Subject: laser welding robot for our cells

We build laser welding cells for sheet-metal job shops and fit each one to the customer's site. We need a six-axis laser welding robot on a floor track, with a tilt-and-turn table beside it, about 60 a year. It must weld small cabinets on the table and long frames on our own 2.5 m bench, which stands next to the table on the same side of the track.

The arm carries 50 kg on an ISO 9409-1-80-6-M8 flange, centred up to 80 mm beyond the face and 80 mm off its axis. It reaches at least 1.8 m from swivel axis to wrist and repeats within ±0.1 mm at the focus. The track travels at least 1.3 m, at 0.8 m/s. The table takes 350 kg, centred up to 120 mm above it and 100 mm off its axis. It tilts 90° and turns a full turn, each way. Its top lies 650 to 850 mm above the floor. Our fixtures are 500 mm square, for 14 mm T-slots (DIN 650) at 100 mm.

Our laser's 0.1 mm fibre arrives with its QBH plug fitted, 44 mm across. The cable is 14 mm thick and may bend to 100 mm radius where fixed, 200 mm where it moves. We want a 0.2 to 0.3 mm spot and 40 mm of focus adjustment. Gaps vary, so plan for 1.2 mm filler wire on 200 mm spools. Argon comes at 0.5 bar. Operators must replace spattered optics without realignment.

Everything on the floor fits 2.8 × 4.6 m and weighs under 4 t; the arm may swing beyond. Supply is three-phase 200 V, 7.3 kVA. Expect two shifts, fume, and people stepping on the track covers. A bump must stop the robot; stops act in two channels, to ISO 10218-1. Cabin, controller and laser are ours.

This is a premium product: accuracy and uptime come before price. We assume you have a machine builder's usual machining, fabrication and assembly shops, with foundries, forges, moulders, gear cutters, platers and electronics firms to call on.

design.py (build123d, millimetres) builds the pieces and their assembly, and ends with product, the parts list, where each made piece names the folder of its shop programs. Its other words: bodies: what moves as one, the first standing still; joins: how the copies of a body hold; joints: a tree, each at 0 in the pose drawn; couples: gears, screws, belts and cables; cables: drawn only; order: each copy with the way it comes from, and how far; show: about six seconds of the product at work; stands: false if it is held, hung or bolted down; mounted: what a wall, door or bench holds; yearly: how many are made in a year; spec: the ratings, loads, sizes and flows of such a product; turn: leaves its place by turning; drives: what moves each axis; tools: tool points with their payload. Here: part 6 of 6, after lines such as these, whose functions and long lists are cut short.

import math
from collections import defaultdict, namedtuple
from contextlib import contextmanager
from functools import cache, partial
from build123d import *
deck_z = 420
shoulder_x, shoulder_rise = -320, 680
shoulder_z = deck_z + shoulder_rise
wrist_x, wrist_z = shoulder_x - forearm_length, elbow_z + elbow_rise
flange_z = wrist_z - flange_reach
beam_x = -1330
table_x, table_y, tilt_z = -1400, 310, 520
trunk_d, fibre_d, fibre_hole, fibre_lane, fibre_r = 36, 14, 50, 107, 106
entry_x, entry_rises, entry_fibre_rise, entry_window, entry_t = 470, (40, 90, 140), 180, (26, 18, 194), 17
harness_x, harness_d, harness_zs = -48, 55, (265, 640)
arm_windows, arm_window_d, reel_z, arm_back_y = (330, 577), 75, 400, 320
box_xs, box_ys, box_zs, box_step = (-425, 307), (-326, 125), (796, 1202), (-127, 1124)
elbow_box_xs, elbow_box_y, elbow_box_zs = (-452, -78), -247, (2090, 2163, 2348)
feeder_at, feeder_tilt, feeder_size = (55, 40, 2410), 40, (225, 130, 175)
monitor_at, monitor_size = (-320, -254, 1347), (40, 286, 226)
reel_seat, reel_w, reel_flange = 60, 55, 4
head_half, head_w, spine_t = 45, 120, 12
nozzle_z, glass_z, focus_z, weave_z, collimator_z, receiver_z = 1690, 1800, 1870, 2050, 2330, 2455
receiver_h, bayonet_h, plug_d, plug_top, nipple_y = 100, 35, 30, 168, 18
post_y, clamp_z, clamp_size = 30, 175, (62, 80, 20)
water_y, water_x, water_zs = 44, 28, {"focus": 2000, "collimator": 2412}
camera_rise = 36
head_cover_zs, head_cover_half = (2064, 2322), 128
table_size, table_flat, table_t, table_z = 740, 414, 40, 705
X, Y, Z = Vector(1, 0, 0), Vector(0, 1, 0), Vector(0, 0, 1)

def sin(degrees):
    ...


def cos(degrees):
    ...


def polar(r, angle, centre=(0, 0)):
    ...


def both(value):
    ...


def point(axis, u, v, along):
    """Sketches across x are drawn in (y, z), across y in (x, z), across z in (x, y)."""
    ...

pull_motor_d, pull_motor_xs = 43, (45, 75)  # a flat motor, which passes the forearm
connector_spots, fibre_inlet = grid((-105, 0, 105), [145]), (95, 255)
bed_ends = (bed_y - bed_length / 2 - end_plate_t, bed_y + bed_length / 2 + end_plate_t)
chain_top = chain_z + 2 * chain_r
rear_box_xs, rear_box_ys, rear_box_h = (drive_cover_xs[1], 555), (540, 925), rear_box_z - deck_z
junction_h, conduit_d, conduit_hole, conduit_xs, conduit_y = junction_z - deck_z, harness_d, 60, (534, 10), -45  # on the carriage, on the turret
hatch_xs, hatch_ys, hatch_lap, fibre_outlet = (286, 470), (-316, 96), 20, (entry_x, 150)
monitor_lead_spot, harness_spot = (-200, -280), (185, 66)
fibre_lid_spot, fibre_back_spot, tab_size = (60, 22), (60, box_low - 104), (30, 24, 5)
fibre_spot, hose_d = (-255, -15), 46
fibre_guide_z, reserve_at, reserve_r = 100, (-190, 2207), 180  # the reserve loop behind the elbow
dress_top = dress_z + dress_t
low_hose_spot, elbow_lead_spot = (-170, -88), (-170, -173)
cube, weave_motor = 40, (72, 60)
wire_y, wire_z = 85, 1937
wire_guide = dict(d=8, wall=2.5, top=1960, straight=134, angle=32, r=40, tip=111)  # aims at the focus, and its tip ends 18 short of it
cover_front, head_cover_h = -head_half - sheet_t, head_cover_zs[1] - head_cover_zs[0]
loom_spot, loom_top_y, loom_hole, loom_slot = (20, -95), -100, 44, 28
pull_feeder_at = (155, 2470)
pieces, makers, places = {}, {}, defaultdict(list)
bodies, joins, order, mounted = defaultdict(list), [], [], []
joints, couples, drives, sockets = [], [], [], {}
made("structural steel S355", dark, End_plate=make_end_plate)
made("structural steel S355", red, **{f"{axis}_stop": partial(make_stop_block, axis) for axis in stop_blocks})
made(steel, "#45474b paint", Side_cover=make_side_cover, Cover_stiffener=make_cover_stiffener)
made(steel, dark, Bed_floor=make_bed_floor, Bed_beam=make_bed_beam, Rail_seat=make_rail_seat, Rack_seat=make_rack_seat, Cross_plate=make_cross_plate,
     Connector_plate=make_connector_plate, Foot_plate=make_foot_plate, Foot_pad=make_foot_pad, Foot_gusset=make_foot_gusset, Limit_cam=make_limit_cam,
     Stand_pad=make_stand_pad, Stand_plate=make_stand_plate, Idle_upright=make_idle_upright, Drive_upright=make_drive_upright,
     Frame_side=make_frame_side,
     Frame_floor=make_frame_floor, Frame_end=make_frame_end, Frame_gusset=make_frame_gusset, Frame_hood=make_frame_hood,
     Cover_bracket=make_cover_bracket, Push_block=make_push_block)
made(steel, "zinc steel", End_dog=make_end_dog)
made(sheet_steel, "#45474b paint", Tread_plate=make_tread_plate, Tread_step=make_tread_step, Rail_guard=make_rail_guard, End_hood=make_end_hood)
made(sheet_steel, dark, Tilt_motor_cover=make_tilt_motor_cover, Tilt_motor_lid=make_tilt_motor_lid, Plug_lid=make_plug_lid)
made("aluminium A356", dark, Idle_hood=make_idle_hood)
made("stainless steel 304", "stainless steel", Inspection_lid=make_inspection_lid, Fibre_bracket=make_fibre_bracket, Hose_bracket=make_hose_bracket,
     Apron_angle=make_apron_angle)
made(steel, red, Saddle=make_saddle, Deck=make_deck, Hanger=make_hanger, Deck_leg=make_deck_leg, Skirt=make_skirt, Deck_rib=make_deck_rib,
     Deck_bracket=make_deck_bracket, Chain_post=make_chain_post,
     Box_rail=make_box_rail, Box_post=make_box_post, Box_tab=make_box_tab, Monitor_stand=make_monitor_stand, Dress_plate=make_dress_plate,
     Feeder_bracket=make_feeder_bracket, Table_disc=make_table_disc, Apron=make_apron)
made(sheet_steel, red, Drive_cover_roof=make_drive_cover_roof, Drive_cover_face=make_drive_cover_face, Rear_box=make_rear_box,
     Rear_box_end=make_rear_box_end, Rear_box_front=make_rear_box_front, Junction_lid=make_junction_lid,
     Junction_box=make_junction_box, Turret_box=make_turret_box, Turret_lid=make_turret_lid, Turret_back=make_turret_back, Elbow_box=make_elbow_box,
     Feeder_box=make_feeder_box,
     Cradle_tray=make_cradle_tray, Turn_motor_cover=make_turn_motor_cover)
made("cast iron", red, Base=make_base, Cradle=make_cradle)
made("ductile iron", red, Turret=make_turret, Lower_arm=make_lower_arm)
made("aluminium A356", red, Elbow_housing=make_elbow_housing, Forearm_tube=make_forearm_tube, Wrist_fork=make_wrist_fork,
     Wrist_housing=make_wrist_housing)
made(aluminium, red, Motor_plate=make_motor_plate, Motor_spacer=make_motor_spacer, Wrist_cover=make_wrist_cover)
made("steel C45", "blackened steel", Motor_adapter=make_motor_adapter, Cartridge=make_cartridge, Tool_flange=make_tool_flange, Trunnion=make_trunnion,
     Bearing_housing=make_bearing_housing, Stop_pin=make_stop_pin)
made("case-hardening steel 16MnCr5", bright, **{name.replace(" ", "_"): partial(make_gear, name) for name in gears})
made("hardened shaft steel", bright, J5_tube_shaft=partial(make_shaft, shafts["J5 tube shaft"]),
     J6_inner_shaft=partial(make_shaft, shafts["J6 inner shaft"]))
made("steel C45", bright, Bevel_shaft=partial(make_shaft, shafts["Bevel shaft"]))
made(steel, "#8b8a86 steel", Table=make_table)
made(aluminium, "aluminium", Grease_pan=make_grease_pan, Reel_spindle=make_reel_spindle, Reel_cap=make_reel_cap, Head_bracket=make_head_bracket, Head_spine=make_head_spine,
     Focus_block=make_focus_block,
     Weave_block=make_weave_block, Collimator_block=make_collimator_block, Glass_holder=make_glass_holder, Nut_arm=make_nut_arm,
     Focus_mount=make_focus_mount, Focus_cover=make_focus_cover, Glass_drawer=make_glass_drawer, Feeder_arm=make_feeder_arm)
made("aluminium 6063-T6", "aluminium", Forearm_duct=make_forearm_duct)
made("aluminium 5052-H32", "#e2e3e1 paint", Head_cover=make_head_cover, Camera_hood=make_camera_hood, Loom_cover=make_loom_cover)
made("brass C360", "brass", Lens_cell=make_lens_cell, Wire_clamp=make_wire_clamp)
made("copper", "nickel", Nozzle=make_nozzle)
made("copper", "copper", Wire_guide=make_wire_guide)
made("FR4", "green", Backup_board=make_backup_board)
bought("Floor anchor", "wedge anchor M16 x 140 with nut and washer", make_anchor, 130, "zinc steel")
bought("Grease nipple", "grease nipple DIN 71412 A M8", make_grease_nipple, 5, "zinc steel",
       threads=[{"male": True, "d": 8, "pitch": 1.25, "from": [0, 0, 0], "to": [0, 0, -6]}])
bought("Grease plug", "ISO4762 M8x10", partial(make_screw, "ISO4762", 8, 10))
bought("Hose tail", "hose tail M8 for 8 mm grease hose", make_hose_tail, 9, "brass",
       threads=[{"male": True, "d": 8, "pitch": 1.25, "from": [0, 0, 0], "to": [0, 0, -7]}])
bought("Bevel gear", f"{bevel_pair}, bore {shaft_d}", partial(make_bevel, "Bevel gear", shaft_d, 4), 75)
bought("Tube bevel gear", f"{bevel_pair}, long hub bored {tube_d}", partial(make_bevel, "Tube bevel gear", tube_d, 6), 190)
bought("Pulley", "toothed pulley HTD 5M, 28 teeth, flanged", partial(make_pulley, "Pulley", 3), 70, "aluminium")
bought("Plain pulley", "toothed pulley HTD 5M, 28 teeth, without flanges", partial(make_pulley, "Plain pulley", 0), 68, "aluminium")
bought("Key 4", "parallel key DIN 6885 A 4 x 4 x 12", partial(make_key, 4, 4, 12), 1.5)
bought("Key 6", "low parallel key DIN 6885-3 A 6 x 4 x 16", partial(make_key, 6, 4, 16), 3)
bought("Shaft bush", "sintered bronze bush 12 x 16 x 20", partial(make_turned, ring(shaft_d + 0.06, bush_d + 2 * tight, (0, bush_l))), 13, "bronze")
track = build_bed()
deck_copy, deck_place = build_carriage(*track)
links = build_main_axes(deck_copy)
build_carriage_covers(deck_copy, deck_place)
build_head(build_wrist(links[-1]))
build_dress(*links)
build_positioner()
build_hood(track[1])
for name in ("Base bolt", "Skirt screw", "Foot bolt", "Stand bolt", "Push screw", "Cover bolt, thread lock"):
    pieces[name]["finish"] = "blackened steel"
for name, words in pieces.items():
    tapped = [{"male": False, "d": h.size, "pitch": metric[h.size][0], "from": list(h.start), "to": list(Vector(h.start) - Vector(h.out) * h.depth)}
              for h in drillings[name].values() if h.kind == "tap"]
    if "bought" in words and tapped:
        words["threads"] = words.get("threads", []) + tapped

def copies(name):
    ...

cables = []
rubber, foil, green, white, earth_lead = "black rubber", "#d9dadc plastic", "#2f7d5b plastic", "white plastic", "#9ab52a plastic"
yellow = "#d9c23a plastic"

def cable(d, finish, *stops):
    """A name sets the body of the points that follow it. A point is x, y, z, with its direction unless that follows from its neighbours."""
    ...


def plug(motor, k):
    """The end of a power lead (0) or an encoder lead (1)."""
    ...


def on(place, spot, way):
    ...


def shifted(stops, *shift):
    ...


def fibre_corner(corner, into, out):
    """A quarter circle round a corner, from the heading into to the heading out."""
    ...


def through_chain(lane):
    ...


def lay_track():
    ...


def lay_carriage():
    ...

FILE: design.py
def lay_arm():
    cable(19, rubber, "turret", (110, -90, 1090, *X), (215, -45, 1005, 0, 0.4, -1), plug("J1", 0))
    cable(7, rubber, "turret", (110, -30, 1095, *X), (150, -15, 1062, 0, 0.3, -1), plug("J1", 1))
    cable(19, rubber, "turret", (-60, -150, 1095, *-X), plug("J2", 0))
    cable(7, rubber, "turret", (-40, -170, 1095, *-Y), plug("J2", 1))
    cable(7, rubber, "turret", (0, -170, 1095, *-Y), (-110, -280, 1098, *-X), (-200, -280, box_zs[1], *Z), (-235, -335, 1275, -1, -0.5, 0.3),
          (monitor_at[0] + monitor_size[0] / 2, -345, 1280, *-X))
    clamps = [(shoulder_x + harness_x, arm_back_y + harness_d / 2 + 7, shoulder_z + z + rise, *Z) for z in harness_zs for rise in both(16)]
    cable(harness_d, rubber, "turret", (80, -140, 1062, *-Z), (128, -112, 925), (harness_spot[0], 28, box_zs[0] + harness_spot[1], 0.05, 1, -0.05),
          (harness_spot[0], box_ys[1] + 10, box_zs[0] + harness_spot[1], *Y),
          (60, 310, 865), (-220, 360, 890),
          "lower arm", (-350, 356, 958, -0.7, 0, 0.75), (-400, 358, 1090, *Z), *clamps[:2], (-389, 353, shoulder_z + reel_z, *Z), *clamps[2:],
          (-415, 356, 1920),
          "elbow", (-555, 298, 2090), (-540, 230, 2250), (-400, 212, 2322, 1, 0, 0.1), (-280, 210, 2322, *X), (-170, 165, 2320, 1, -1, 0),
          (-125, 55, 2318, *-Y), (-125, -135, 2315, *-Y))
    arch = ["elbow", (*fibre_spot, dress_top + fibre_guide_z + 8, *Z), (-272, -15, 2615), (-361, -15, 2750), (-530, -14, 2872), "forearm",
            (-770, -12, 2928), (-1011, -8, 2892), "head", (-1230, -3, 2815), (beam_x, 0, receiver_z + clamp_z + clamp_size[2] + 5, *-Z)]
    cable(hose_d, foil, *arch, (beam_x, 0, receiver_z + clamp_z, *-Z))

    def reserve(first, side, nipple):
        """Round the loop from the angle first, under the dress plate, through the guide and along the arch to the plug; side is out from the fibre."""
        turns = [(*point("y", *polar(reserve_r + side, a, reserve_at), 290 + (450 - a) / 5), -sin(a), -0.06, cos(a)) for a in range(first, 451, 30)]
        level = reserve_at[1] + reserve_r
        return ["elbow", *turns[:-1], *fibre_corner((reserve_at[0] - fibre_r, 290, level + side), -X, -Y), (-287, 112, level + side, 0.25, -1, 0),
                (-265, 22 + 0.7 * side, level + 38 + 0.7 * side, 0.2, -1, 1.05), *shifted(arch, 0, side, 0), (beam_x, nipple, receiver_z + plug_top, *-Z)]

    # The arch is 1400 long. The wrist draws up to 470 more through the guide (J4 at 180 and J5 at -35, at a radius of 138); the loop gives 500
    # before it is down to a radius of 100, and the fibre's armour springs it open again.
    # The process fibre is one piece from the laser to the head, and bends no tighter than 100
    level, (x, y) = deck_z + entry_fibre_rise, fibre_lid_spot
    cable(fibre_d, yellow, "bed", (fibre_inlet[0], bed_ends[0] - 40, fibre_inlet[1], *Y), (fibre_inlet[0], bed_ends[0] + 10, fibre_inlet[1], *Y),
          *through_chain(fibre_lane), (142, 715, chain_top, 1, -1, 0), (233, 672, 772, 1, -0.1, -0.4), (345, 674, 698, 1, 0, -0.9),
          (434, 639, 627, 0.8, -0.85, -0.6), (entry_x, rear_box_ys[0], level, *-Y),
          *fibre_corner((*fibre_outlet, level), -Y, Z), (560, conduit_y + 55, 982, 0, -0.2, 1), (445, conduit_y + 36, 1245),
          "turret", (235, conduit_y + 36, 1350, *-X), (92, y - 16, 1262, -0.6, 0.25, -1),
          *fibre_corner((x, y, box_zs[0] + fibre_back_spot[1]), -Z, Y), (20, 250, 1015, -0.7, 1, 0), (-110, 322, 985, -1, 0.15, -0.1), (-235, 322, 1010, -1, -0.15, 0.7),
          "lower arm", (shoulder_x, 255, 1200, 0, -0.2, 1), (shoulder_x, 225, 1430, *Z), (shoulder_x, 240, 1760), (-312, 275, 1890, 0.15, 0.45, 1),
          (-255, 350, 1985, 0.7, 0.7, 0.6), *reserve(-60, 0, 0))
    for x, side in ((-205, -13), (-190, 13)):
        cable(8, green, "elbow", (x, -135, 2338, *Y), (x + 45, -50, 2398), (x + 65, 120, 2403, *Y), (x + 85, 290, 2412), *reserve(90, side, math.copysign(nipple_y, side)))
    for motor in ("J4", "J6"):
        for k, d in enumerate((11, 6)):
            x, _, z = sockets[motor][k][:3]
            cable(d, rubber, "elbow", (x, -135, z, *Y), plug(motor, k))
    cable(11, rubber, "elbow", (-225, -135, 2330, *Y), (-230, -50, 2390, 0, 1, 0.3), (-240, 30, 2392, 0, 1, -0.2), plug("J5", 0))
    cable(6, rubber, "elbow", (-160, -135, 2335, *Y), (-165, -10, 2378, *Y), plug("J5", 1))
    cable(14, rubber, "elbow", (-100, -160, 2245, *X), (-20, -160, 2150, *-Z), (-110, -130, 1915), (-255, -85, 1810, *-X), plug("J3", 0))
    cable(7, rubber, "elbow", (-100, -182, 2250, *X), (-10, -182, 2150, *-Z), (-105, -180, 1925), (-270, -170, 1850, *-X), plug("J3", 1))
    feeder = Pos(*feeder_at) * Rot(Y=feeder_tilt)
    cable(7, rubber, "elbow", (-275, -135, 2335, *Y), (-278, -70, 2388, 0, 1, 0.6), (-270, -38, 2422, 0.2, 0.1, 1), (-230, -75, 2462, 1, -0.3, 0.1),
          (-130, -65, 2480, 1, 0.2, 0), on(feeder, (-105, -70, -45), X))
    x, y, z = elbow_box_xs[0], low_hose_spot[0], dress_top + low_hose_spot[1]
    cable(hose_d, foil, "elbow", (-330, y - 5, z - 10, -1, 0, 0.05), (x, y, z, -1, 0, -0.05), (-622, -178, 2245), (-750, -182, 2085), "forearm",
          (-900, -190, 2040), (-1050, -215, 2070),
          "head", (-1160, -250, 2170), (-1245, -292, 2292), (-1303, -262, 2412, -0.35, 0.6, 0.7), (beam_x, -160, 2462, *Y))
    cable(5, white, "lower arm", (shoulder_x + 95.5, arm_back_y + 2 + reel_seat + reel_w / 2, shoulder_z + reel_z, *Z), (-200, 385, 1760), "elbow", (0, 250, 1900), (270, 60, 2080),
          (255, -20, 2260), on(feeder, (125, -65, 20), -X), on(feeder, (95, -65, 20), -X))
    x, (y, z) = beam_x - head_half + 20, pull_feeder_at
    cable(5, white, "elbow", on(feeder, (-175, -65, 20), -X), (-330, 30, 2690), "forearm", (-600, 30, 2750), (-950, 25, 2790), "head",
          (-1170, 35, 2870), (-1400, 110, 2965), (-1505, y, 2830), (-1420, y, 2680), (x, y, z + 85, *-Z))
    # Two straps hang the wire liner under the arch
    cable(5, rubber, "elbow", (-530, -14, 2872, *-Z), "forearm", (-600, 30, 2750, -0.6, 0.4, -1))
    cable(5, rubber, "forearm", (-1011, -8, 2892, *-Z), (-950, 25, 2790, 0.6, 0.3, -1))
    cable(5, white, "head", (x, y, z - 60, *-Z), (x + 10, y - 8, 2100), (beam_x, wire_y, wire_guide["top"], *-Z))

def lay_head():
    def down(k):
        """From the head terminals through the holes in their bracket and in the cover's top."""
        u, v = polar(13, 45 * k)
        return "head", (beam_x + u, loom_top_y + v, 2430, *-Z), (beam_x + loom_spot[0] + u, loom_spot[1] + v, head_cover_zs[1], *-Z)

    cable(6, rubber, *down(0), (-1262, -90, 2200, *-Z), plug("focus", 0))
    cable(5, rubber, *down(1), (-1274, -88, 2238, *-Z), plug("focus", 1))
    cable(5, rubber, *down(4), (beam_x + 2, -72, collimator_z - weave_motor[1] / 2, *Y), (beam_x, -36, collimator_z - weave_motor[1] / 2, *Y))
    cable(5, rubber, *down(5), (-1324, -100, 2262, -0.15, 0, -1), (-1352, -93, 2212, -1, 0, -0.7), (beam_x + cover_front, -90, 2200, -1, 0, -0.4),
          (-1402, -80, 2150, *-Z), (-1400, -45, weave_z + camera_rise, *Y), (-1400, -14.5, weave_z + camera_rise, *Y))
    # The lines to the gas valve and the shock sensor lie close beside the focus drive, out of the wrist fork's way
    cable(6, white, *down(7), (-1294, -110, 2165, 0.15, 0, -1), (-1281, -97, 2110, 0, 0.3, -1), (-1272, -80, 2045), (-1245, -65, 1992, *-Z))
    cable(4, rubber, *down(6), (-1298, -118, 2160, 0.15, 0, -1), (-1283, -110, 2110, 0.05, 0.3, -1), (-1270, -92, 2035), (-1220, -65, 1992, *-Z))
    cable(5, rubber, *down(2), (-1279, -68, 2230, *-Z), (-1275, -66, 2090, *-Z), (-1235, -62, 2040, *X), (-1160, -68, 2046, 1, 0, 0.15),
          (wrist_x, -57, 2052, 0.3, 1, 0))
    cable(5, white, *down(3), (-1300, -116, 2240, *-Z), (-1298, -121, 2040), (-1360, -122, 1945, *-X), (-1400, -80, 1955, *Y),
          (-1400, -32, 1960, *Y))
    cable(6, white, "head", (-1232, -65, 1938, *-Z), (-1262, -72, 1902, *-X), (-1300, -72, 1896, *-X), (beam_x, -61, glass_z + 60, *-Z))
    # A branch of the receiver's cooling water runs through the collimator block and the focus block
    y, top, upper, lower = head_w / 2 + 15, receiver_z + receiver_h - 12, water_zs["collimator"], water_zs["focus"]
    left, right = beam_x - water_x, beam_x + water_x
    cable(6, white, "head", (beam_x - 14, 36, top, *Y), (left, y, top - 45, *-Z), (left, y, upper + 20, *-Z))
    cable(6, white, "head", (right, y, upper - 20, *-Z), (right + 20, y, 2325, *-Z), (right, y, 2200, *-Z), (right, y, lower + 20, *-Z))
    cable(6, white, "head", (left, y, lower + 20, *Z), (beam_x, y + 15, 2170), (right + 20, y + 15, 2300, *Z), (right + 20, y + 15, 2345, *Z),
          (beam_x + 14, y + 5, top - 45, *Z), (beam_x + 14, 36, top, *-Y))
    cable(6, rubber, "head", (beam_x + 36, -110, 2460, *X), (-1268, -75, 2475, 0, 1, 0.45), (-1278, 75, 2560, -0.15, 1, 0),
          (beam_x - head_half + sum(pull_motor_xs) / 2, pull_feeder_at[0], pull_feeder_at[1] + pull_motor_d / 2, *-Z))


lay_track()
lay_carriage()
lay_arm()
lay_head()


if __name__ == "__main__":
    assembly = Compound(children=[
        *copies("Bed floor"),  # Bed floor
        *copies("Bed beam"),  # Bed beam
        *copies("Cross plate"),  # Cross plate
        *copies("End plate"),  # End plate
        *copies("Cover bracket"),  # Cover bracket
        *copies("Foot pad"),  # Foot pad
        *copies("Foot gusset"),  # Foot gusset
        *copies("Foot plate"),  # Foot plate
        *copies("Jack screw"),  # Jack screw
        *copies("Foot bolt"),  # Foot bolt
        *copies("Floor anchor"),  # Floor anchor
        *copies("Rail seat"),  # Rail seat
        *copies("Seat jack screw"),  # Seat jack screw
        *copies("Seat resin"),  # Seat resin
        *copies("Seat screw"),  # Seat screw
        *copies("Rail"),  # Rail
        *copies("Rail screw"),  # Rail screw
        *copies("Guide block"),  # Guide block
        *copies("Rail guard"),  # Rail guard
        *copies("Button screw M5x8, thread lock"),  # Button screw M5x8, thread lock
        *copies("Rack seat"),  # Rack seat
        *copies("End dog"),  # End dog
        *copies("Cap screw M6x25"),  # Cap screw M6x25
        *copies("Rack"),  # Rack
        *copies("Rack screw"),  # Rack screw
        *copies("Track buffer"),  # Track buffer
        *copies("Buffer nut"),  # Buffer nut
        *copies("Connector plate"),  # Connector plate
        *copies("Cap screw M8x16, thread lock"),  # Cap screw M8x16, thread lock
        *copies("Bed connector"),  # Bed connector
        *copies("Cap screw M4x10"),  # Cap screw M4x10
        *copies("Fibre grommet 5"),  # Fibre grommet 5
        *copies("Earth lug"),  # Earth lug
        *copies("Earth screw, thread lock"),  # Earth screw, thread lock
        *copies("Saddle"),  # Saddle
        *copies("Overtravel switch"),  # Overtravel switch
        *copies("Overtravel switch screw"),  # Overtravel switch screw
        *copies("Saddle screw"),  # Saddle screw
        *copies("Side cover"),  # Side cover
        *copies("Cover stiffener"),  # Cover stiffener
        *copies("Cap screw M6x12, thread lock"),  # Cap screw M6x12, thread lock
        *copies("Cover bolt, thread lock"),  # Cover bolt, thread lock
        *copies("Inspection lid"),  # Inspection lid
        *copies("Lid screw, thread lock"),  # Lid screw, thread lock
        *copies("Hanger"),  # Hanger
        *copies("Deck leg"),  # Deck leg
        *copies("Deck"),  # Deck
        *copies("Deck rib"),  # Deck rib
        *copies("Rib screw"),  # Rib screw
        *copies("Deck bracket"),  # Deck bracket
        *copies("Cap screw M8x20"),  # Cap screw M8x20
        *copies("Leg screw"),  # Leg screw
        *copies("Hanger screw"),  # Hanger screw
        *copies("Skirt"),  # Skirt
        *copies("Skirt screw"),  # Skirt screw
        *copies("Apron"),  # Apron
        *copies("Apron angle"),  # Apron angle
        *copies("Limit switch"),  # Limit switch
        *copies("Cap screw M5x40"),  # Cap screw M5x40
        *copies("Track gearbox case"),  # Track gearbox case
        *copies("Track gearbox output"),  # Track gearbox output
        *copies("Track gearbox input"),  # Track gearbox input
        *copies("Track pinion"),  # Track pinion
        *copies("End washer"),  # End washer
        *copies("Pinion screw, thread lock"),  # Pinion screw, thread lock
        *copies("Gearbox screw"),  # Gearbox screw
        *copies("Medium servo stator"),  # Medium servo stator
        *copies("Medium servo rotor"),  # Medium servo rotor
        *copies("Medium servo brake"),  # Medium servo brake
        *copies("Medium servo encoder"),  # Medium servo encoder
        *copies("Medium servo screw"),  # Medium servo screw
        *copies("Chain post"),  # Chain post
        *copies("Chain end"),  # Chain end
        *copies("Energy chain"),  # Energy chain
        *copies("Chain screw, thread lock"),  # Chain screw, thread lock
        *copies("Chain bracket screw"),  # Chain bracket screw
        *copies("Tread plate"),  # Tread plate
        *copies("Limit cam"),  # Limit cam
        *copies("Clinch nut"),  # Clinch nut
        *copies("Step spacer"),  # Step spacer
        *copies("Tread step"),  # Tread step
        *copies("Step screw"),  # Step screw
        *copies("Tread screw, thread lock"),  # Tread screw, thread lock
        *copies("Lubricator"),  # Lubricator
        *copies("Cap screw M6x16"),  # Cap screw M6x16
        *copies("Pipe clamp"),  # Pipe clamp
        *copies("Cap screw M4x25"),  # Cap screw M4x25
        *copies("Distributor"),  # Distributor
        *copies("Board spacer"),  # Board spacer
        *copies("Backup board"),  # Backup board
        *copies("Board screw, thread lock"),  # Board screw, thread lock
        *copies("Encoder battery"),  # Encoder battery
        *copies("Dowel 16"),  # Dowel 16
        *copies("Diamond pin 16"),  # Diamond pin 16
        *copies("Base"),  # Base
        *copies("J1 reducer case"),  # J1 reducer case
        *copies("J1 reducer carrier"),  # J1 reducer carrier
        *copies("J1 input gear"),  # J1 input gear
        *copies("J1 reducer O-ring"),  # J1 reducer O-ring
        *copies("J1 case screw"),  # J1 case screw
        *copies("J1 stop"),  # J1 stop
        *copies("J1 stop pad"),  # J1 stop pad
        *copies("J1 stop screw"),  # J1 stop screw
        *copies("Motor adapter"),  # Motor adapter
        *copies("Adapter screw"),  # Adapter screw
        *copies("Lip seal 55"),  # Lip seal 55
        *copies("Turret"),  # Turret
        *copies("Turret screw"),  # Turret screw
        *copies("Pan gasket"),  # Pan gasket
        *copies("Grease pan"),  # Grease pan
        *copies("Hose tail"),  # Hose tail
        *copies("Grease nipple"),  # Grease nipple
        *copies("Grease plug"),  # Grease plug
        *copies("Base bolt"),  # Base bolt
        *copies("Large servo stator"),  # Large servo stator
        *copies("Large servo rotor"),  # Large servo rotor
        *copies("Large servo brake"),  # Large servo brake
        *copies("Large servo encoder"),  # Large servo encoder
        *copies("Large servo screw"),  # Large servo screw
        *copies("J2 reducer case"),  # J2 reducer case
        *copies("J2 reducer carrier"),  # J2 reducer carrier
        *copies("J2 input gear"),  # J2 input gear
        *copies("J2 reducer O-ring"),  # J2 reducer O-ring
        *copies("J2 case screw"),  # J2 case screw
        *copies("J2 stop"),  # J2 stop
        *copies("J2 stop pad"),  # J2 stop pad
        *copies("Shear pin 16"),  # Shear pin 16
        *copies("J2 stop screw"),  # J2 stop screw
        *copies("Lower arm"),  # Lower arm
        *copies("Stop pin"),  # Stop pin
        *copies("Stop pin screw"),  # Stop pin screw
        *copies("Shoulder screw"),  # Shoulder screw
        *copies("Elbow housing"),  # Elbow housing
        *copies("J3 reducer case"),  # J3 reducer case
        *copies("J3 reducer carrier"),  # J3 reducer carrier
        *copies("J3 input gear"),  # J3 input gear
        *copies("J3 reducer O-ring"),  # J3 reducer O-ring
        *copies("J3 case screw"),  # J3 case screw
        *copies("Diamond pin 12"),  # Diamond pin 12
        *copies("J3 stop"),  # J3 stop
        *copies("J3 stop pad"),  # J3 stop pad
        *copies("Shear pin 12"),  # Shear pin 12
        *copies("J3 stop screw"),  # J3 stop screw
        *copies("Elbow screw"),  # Elbow screw
        *copies("Lip seal 45"),  # Lip seal 45
        *copies("Rear box"),  # Rear box
        *copies("Rear box end"),  # Rear box end
        *copies("Rear box front"),  # Rear box front
        *copies("Box screw, thread lock"),  # Box screw, thread lock
        *copies("Drive cover face"),  # Drive cover face
        *copies("Drive cover roof"),  # Drive cover roof
        *copies("Box tab"),  # Box tab
        *copies("Panel screw, thread lock"),  # Panel screw, thread lock
        *copies("Grommet 12"),  # Grommet 12
        *copies("Junction box"),  # Junction box
        *copies("Entry frame"),  # Entry frame
        *copies("Junction lid"),  # Junction lid
        *copies("Junction lid screw, thread lock"),  # Junction lid screw, thread lock
        *copies("Fibre grommet 2"),  # Fibre grommet 2
        *copies("Lead grommet"),  # Lead grommet
        *copies("J4 reducer case"),  # J4 reducer case
        *copies("J4 reducer carrier"),  # J4 reducer carrier
        *copies("J4 input gear"),  # J4 input gear
        *copies("J4 reducer O-ring"),  # J4 reducer O-ring
        *copies("Lip seal 25"),  # Lip seal 25
        *copies("Forearm tube"),  # Forearm tube
        *copies("Forearm screw"),  # Forearm screw
        *copies("J4 case screw"),  # J4 case screw
        *copies("J4 wheel"),  # J4 wheel
        *copies("Bearing 6805 outer ring"),  # Bearing 6805 outer ring
        *copies("Bearing 6805 inner ring"),  # Bearing 6805 inner ring
        *copies("J5 tube shaft"),  # J5 tube shaft
        *copies("Shaft bush"),  # Shaft bush
        *copies("Circlip 25"),  # Circlip 25
        *copies("Key 6"),  # Key 6
        *copies("J5 wheel"),  # J5 wheel
        *copies("Spacer 25x6"),  # Spacer 25x6
        *copies("Spacer 25x34"),  # Spacer 25x34
        *copies("Tube bevel gear"),  # Tube bevel gear
        *copies("Set screw M4x6, thread lock"),  # Set screw M4x6, thread lock
        *copies("Bearing 6801 outer ring"),  # Bearing 6801 outer ring
        *copies("Bearing 6801 inner ring"),  # Bearing 6801 inner ring
        *copies("Dowel 8"),  # Dowel 8
        *copies("Diamond pin 8"),  # Diamond pin 8
        *copies("Motor plate"),  # Motor plate
        *copies("Motor plate screw"),  # Motor plate screw
        *copies("J6 inner shaft"),  # J6 inner shaft
        *copies("Key 4"),  # Key 4
        *copies("Coupling"),  # Coupling
        *copies("Set screw M4x8, thread lock"),  # Set screw M4x8, thread lock
        *copies("Spacer 12x40.5"),  # Spacer 12x40.5
        *copies("Bevel gear"),  # Bevel gear
        *copies("Set screw M4x4, thread lock"),  # Set screw M4x4, thread lock
        *copies("Circlip 12"),  # Circlip 12
        *copies("Motor spacer"),  # Motor spacer
        *copies("Small servo stator"),  # Small servo stator
        *copies("Small servo rotor"),  # Small servo rotor
        *copies("Small servo brake"),  # Small servo brake
        *copies("Small servo encoder"),  # Small servo encoder
        *copies("Small servo long screw"),  # Small servo long screw
        *copies("J4 pinion"),  # J4 pinion
        *copies("Small servo screw"),  # Small servo screw
        *copies("J5 pinion"),  # J5 pinion
        *copies("Wrist fork"),  # Wrist fork
        *copies("Fork screw"),  # Fork screw
        *copies("Forearm duct"),  # Forearm duct
        *copies("Duct screw, thread lock"),  # Duct screw, thread lock
        *copies("Wrist housing"),  # Wrist housing
        *copies("Cartridge"),  # Cartridge
        *copies("Bearing 6901 outer ring"),  # Bearing 6901 outer ring
        *copies("Bearing 6901 inner ring"),  # Bearing 6901 inner ring
        *copies("Bevel shaft"),  # Bevel shaft
        *copies("Spacer 12x1"),  # Spacer 12x1
        *copies("Spacer 12x4"),  # Spacer 12x4
        *copies("J6 reducer case"),  # J6 reducer case
        *copies("J6 reducer carrier"),  # J6 reducer carrier
        *copies("J6 input gear"),  # J6 input gear
        *copies("J6 reducer O-ring"),  # J6 reducer O-ring
        *copies("J6 case screw"),  # J6 case screw
        *copies("Tool flange"),  # Tool flange
        *copies("Flange screw"),  # Flange screw
        *copies("J5 reducer case"),  # J5 reducer case
        *copies("J5 reducer carrier"),  # J5 reducer carrier
        *copies("J5 input gear"),  # J5 input gear
        *copies("Lip seal 20"),  # Lip seal 20
        *copies("Lip seal 84"),  # Lip seal 84
        *copies("Plain pulley"),  # Plain pulley
        *copies("Set screw M4x12, thread lock"),  # Set screw M4x12, thread lock
        *copies("J5 case screw"),  # J5 case screw
        *copies("Housing screw"),  # Housing screw
        *copies("Bearing 6810 outer ring"),  # Bearing 6810 outer ring
        *copies("Bearing 6810 inner ring"),  # Bearing 6810 inner ring
        *copies("Pulley"),  # Pulley
        *copies("J5 belt"),  # J5 belt
        *copies("Idler hub"),  # Idler hub
        *copies("Idler wheel"),  # Idler wheel
        *copies("Idler screw, thread lock"),  # Idler screw, thread lock
        *copies("Wrist cover"),  # Wrist cover
        *copies("Button screw M4x10, thread lock"),  # Button screw M4x10, thread lock
        *copies("J6 belt"),  # J6 belt
        *copies("Shock sensor"),  # Shock sensor
        *copies("Sensor screw"),  # Sensor screw
        *copies("Head bracket"),  # Head bracket
        *copies("Bracket screw"),  # Bracket screw
        *copies("Head spine"),  # Head spine
        *copies("Spine screw, thread lock"),  # Spine screw, thread lock
        *copies("Focus block"),  # Focus block
        *copies("Water plug, thread sealant"),  # Water plug, thread sealant
        *copies("Water fitting"),  # Water fitting
        *copies("Focus rail"),  # Focus rail
        *copies("Focus rail screw"),  # Focus rail screw
        *copies("Focus carriage"),  # Focus carriage
        *copies("Lens cell"),  # Lens cell
        *copies("Focus lens"),  # Focus lens
        *copies("Lens ring 40"),  # Lens ring 40
        *copies("Nut arm"),  # Nut arm
        *copies("Nut arm screw"),  # Nut arm screw
        *copies("Carriage screw"),  # Carriage screw
        *copies("Weave block"),  # Weave block
        *copies("Beam splitter"),  # Beam splitter
        *copies("Set screw M6x20, thread lock"),  # Set screw M6x20, thread lock
        *copies("Weave motor stator"),  # Weave motor stator
        *copies("Weave motor rotor"),  # Weave motor rotor
        *copies("Weave lens"),  # Weave lens
        *copies("Lens ring 38"),  # Lens ring 38
        *copies("Lens nut"),  # Lens nut
        *copies("Seam camera"),  # Seam camera
        *copies("Cap screw M6x80"),  # Cap screw M6x80
        *copies("Glass holder"),  # Glass holder
        *copies("Nozzle"),  # Nozzle
        *copies("Collimator block"),  # Collimator block
        *copies("Face screw, thread lock"),  # Face screw, thread lock
        *copies("Collimator lens"),  # Collimator lens
        *copies("Lens ring 44"),  # Lens ring 44
        *copies("Block O-ring"),  # Block O-ring
        *copies("Fibre receiver"),  # Fibre receiver
        *copies("Fibre plug"),  # Fibre plug
        *copies("Receiver screw"),  # Receiver screw
        *copies("Clamp post"),  # Clamp post
        *copies("Fibre clamp"),  # Fibre clamp
        *copies("Fibre clamp screw"),  # Fibre clamp screw
        *copies("Block screw"),  # Block screw
        *copies("Gas fitting"),  # Gas fitting
        *copies("Glass drawer"),  # Glass drawer
        *copies("Cover glass"),  # Cover glass
        *copies("Glass seal"),  # Glass seal
        *copies("Drawer screw"),  # Drawer screw
        *copies("Gas valve"),  # Gas valve
        *copies("Valve screw"),  # Valve screw
        *copies("Glass monitor"),  # Glass monitor
        *copies("Detector screw"),  # Detector screw
        *copies("Focus mount"),  # Focus mount
        *copies("Ball screw"),  # Ball screw
        *copies("Ball nut"),  # Ball nut
        *copies("Screw support"),  # Screw support
        *copies("Focus coupling"),  # Focus coupling
        *copies("Set screw M3x6, thread lock"),  # Set screw M3x6, thread lock
        *copies("Support screw"),  # Support screw
        *copies("Focus servo stator"),  # Focus servo stator
        *copies("Focus servo rotor"),  # Focus servo rotor
        *copies("Focus servo brake"),  # Focus servo brake
        *copies("Focus servo encoder"),  # Focus servo encoder
        *copies("Focus servo screw"),  # Focus servo screw
        *copies("Focus mount screw"),  # Focus mount screw
        *copies("Ball nut screw"),  # Ball nut screw
        *copies("Focus cover"),  # Focus cover
        *copies("Focus cover screw"),  # Focus cover screw
        *copies("Hose bracket"),  # Hose bracket
        *copies("Hose bracket screw, thread lock"),  # Hose bracket screw, thread lock
        *copies("Head terminals"),  # Head terminals
        *copies("Feeder arm"),  # Feeder arm
        *copies("Feeder arm screw"),  # Feeder arm screw
        *copies("Pull feeder"),  # Pull feeder
        *copies("Wire slide"),  # Wire slide
        *copies("Wire slide screw"),  # Wire slide screw
        *copies("Wire clamp"),  # Wire clamp
        *copies("Wire guide"),  # Wire guide
        *copies("Wire tip"),  # Wire tip
        *copies("Head cover"),  # Head cover
        *copies("Camera hood"),  # Camera hood
        *copies("Loom cover"),  # Loom cover
        *copies("Grommet 44"),  # Grommet 44
        *copies("Box rail"),  # Box rail
        *copies("Box post"),  # Box post
        *copies("Turret lid"),  # Turret lid
        *copies("Monitor stand"),  # Monitor stand
        *copies("Turret terminals"),  # Turret terminals
        *copies("Turret box"),  # Turret box
        *copies("Turret back"),  # Turret back
        *copies("Grommet 70"),  # Grommet 70
        *copies("Monitor"),  # Monitor
        *copies("Monitor screen"),  # Monitor screen
        *copies("Reel spindle"),  # Reel spindle
        *copies("Spindle screw"),  # Spindle screw
        *copies("Wire spool"),  # Wire spool
        *copies("Filler wire"),  # Filler wire
        *copies("Drag washer"),  # Drag washer
        *copies("Reel cap"),  # Reel cap
        *copies("Reel screw, thread lock"),  # Reel screw, thread lock
        *copies("Harness clamp"),  # Harness clamp
        *copies("Dress plate"),  # Dress plate
        *copies("Fibre bracket"),  # Fibre bracket
        *copies("Fibre guide"),  # Fibre guide
        *copies("Feeder bracket"),  # Feeder bracket
        *copies("Feeder bracket screw"),  # Feeder bracket screw
        *copies("Push feeder"),  # Push feeder
        *copies("Feeder box"),  # Feeder box
        *copies("Elbow box"),  # Elbow box
        *copies("Grommet 60"),  # Grommet 60
        *copies("Terminal box"),  # Terminal box
        *copies("Stand pad"),  # Stand pad
        *copies("Push block"),  # Push block
        *copies("Stand plate"),  # Stand plate
        *copies("Idle upright"),  # Idle upright
        *copies("Drive upright"),  # Drive upright
        *copies("Frame floor"),  # Frame floor
        *copies("Frame end"),  # Frame end
        *copies("Frame side"),  # Frame side
        *copies("Frame gusset"),  # Frame gusset
        *copies("Frame hood"),  # Frame hood
        *copies("Push screw"),  # Push screw
        *copies("Stand bolt"),  # Stand bolt
        *copies("Cradle"),  # Cradle
        *copies("Tilt reducer case"),  # Tilt reducer case
        *copies("Tilt reducer carrier"),  # Tilt reducer carrier
        *copies("Tilt input gear"),  # Tilt input gear
        *copies("Tilt reducer O-ring"),  # Tilt reducer O-ring
        *copies("Cradle screw"),  # Cradle screw
        *copies("Turn reducer case"),  # Turn reducer case
        *copies("Turn reducer carrier"),  # Turn reducer carrier
        *copies("Turn input gear"),  # Turn input gear
        *copies("Turn reducer O-ring"),  # Turn reducer O-ring
        *copies("Turn case screw"),  # Turn case screw
        *copies("Cradle tray"),  # Cradle tray
        *copies("Turn motor cover"),  # Turn motor cover
        *copies("Tilt case screw"),  # Tilt case screw
        *copies("Tilt servo stator"),  # Tilt servo stator
        *copies("Tilt servo rotor"),  # Tilt servo rotor
        *copies("Tilt servo brake"),  # Tilt servo brake
        *copies("Tilt servo encoder"),  # Tilt servo encoder
        *copies("Tilt servo screw"),  # Tilt servo screw
        *copies("Bearing housing"),  # Bearing housing
        *copies("Bearing 6016 outer ring"),  # Bearing 6016 outer ring
        *copies("Bearing 6016 inner ring"),  # Bearing 6016 inner ring
        *copies("Trunnion"),  # Trunnion
        *copies("Trunnion screw"),  # Trunnion screw
        *copies("Washer M10"),  # Washer M10
        *copies("Bearing housing screw"),  # Bearing housing screw
        *copies("Table disc"),  # Table disc
        *copies("Disc screw"),  # Disc screw
        *copies("Dowel 12"),  # Dowel 12
        *copies("Table"),  # Table
        *copies("Table screw"),  # Table screw
        *copies("Idle hood"),  # Idle hood
        *copies("Idle hood screw, thread lock"),  # Idle hood screw, thread lock
        *copies("Tilt motor cover"),  # Tilt motor cover
        *copies("Tilt motor lid"),  # Tilt motor lid
        *copies("Plug lid"),  # Plug lid
        *copies("Cable ramp"),  # Cable ramp
        *copies("End hood"),  # End hood
    ])

product = {
    "name": "Six-axis laser welding robot on a floor track, with tilt-rotate positioner",
    "yearly": 60,
    "pieces": pieces,
    "bodies": dict(bodies),
    "joins": joins,
    "joints": joints,
    "couples": couples,
    "drives": drives,
    "tools": [{"on": "Tool flange-1", "at": [wrist_x, 0, flange_z], "payload_kg": 50}, {"on": "Table-1", "at": [table_x, table_y, table_z + table_t],
        "payload_kg": 350}],
    "cables": cables,
    "order": order,
    "stands": False,
    "mounted": mounted,
    "spec": {"grams": 3510000, "volts": 200, "watts": 7300,
             "flows": [{"of": "argon", "bar": 0.5, "in": [beam_x, -61, glass_z + 57], "out": [beam_x, 0, nozzle_z + 3], "bore": 3}]},
    "show": [{"move": {"track": -800, "J1": -30, "J2": -10, "J3": 5, "J5": 10, "J6": 40}, "seconds": 1.2},
             {"move": {"track": -300, "J1": -15, "J2": 10, "J3": -40, "J4": 45, "J5": 55, "J6": 0, "tilt": 25}, "seconds": 1.3},
             {"move": {"J2": 18, "J3": -48, "J4": 54, "J5": 60, "focus": -10}, "seconds": 0.5},
             {"move": {"turn": 180, "weave": 3600}, "seconds": 1.4, "steady": True},
             {"move": {"track": 0, "J1": -4, "J2": 13, "J3": -53, "J4": 50, "J5": 57, "weave": 5400}, "seconds": 0.8, "steady": True},
             {"move": {"J1": 0, "J2": 0, "J3": 0, "J4": 0, "J5": 0, "tilt": 0, "focus": 0}, "seconds": 1.3}],
}
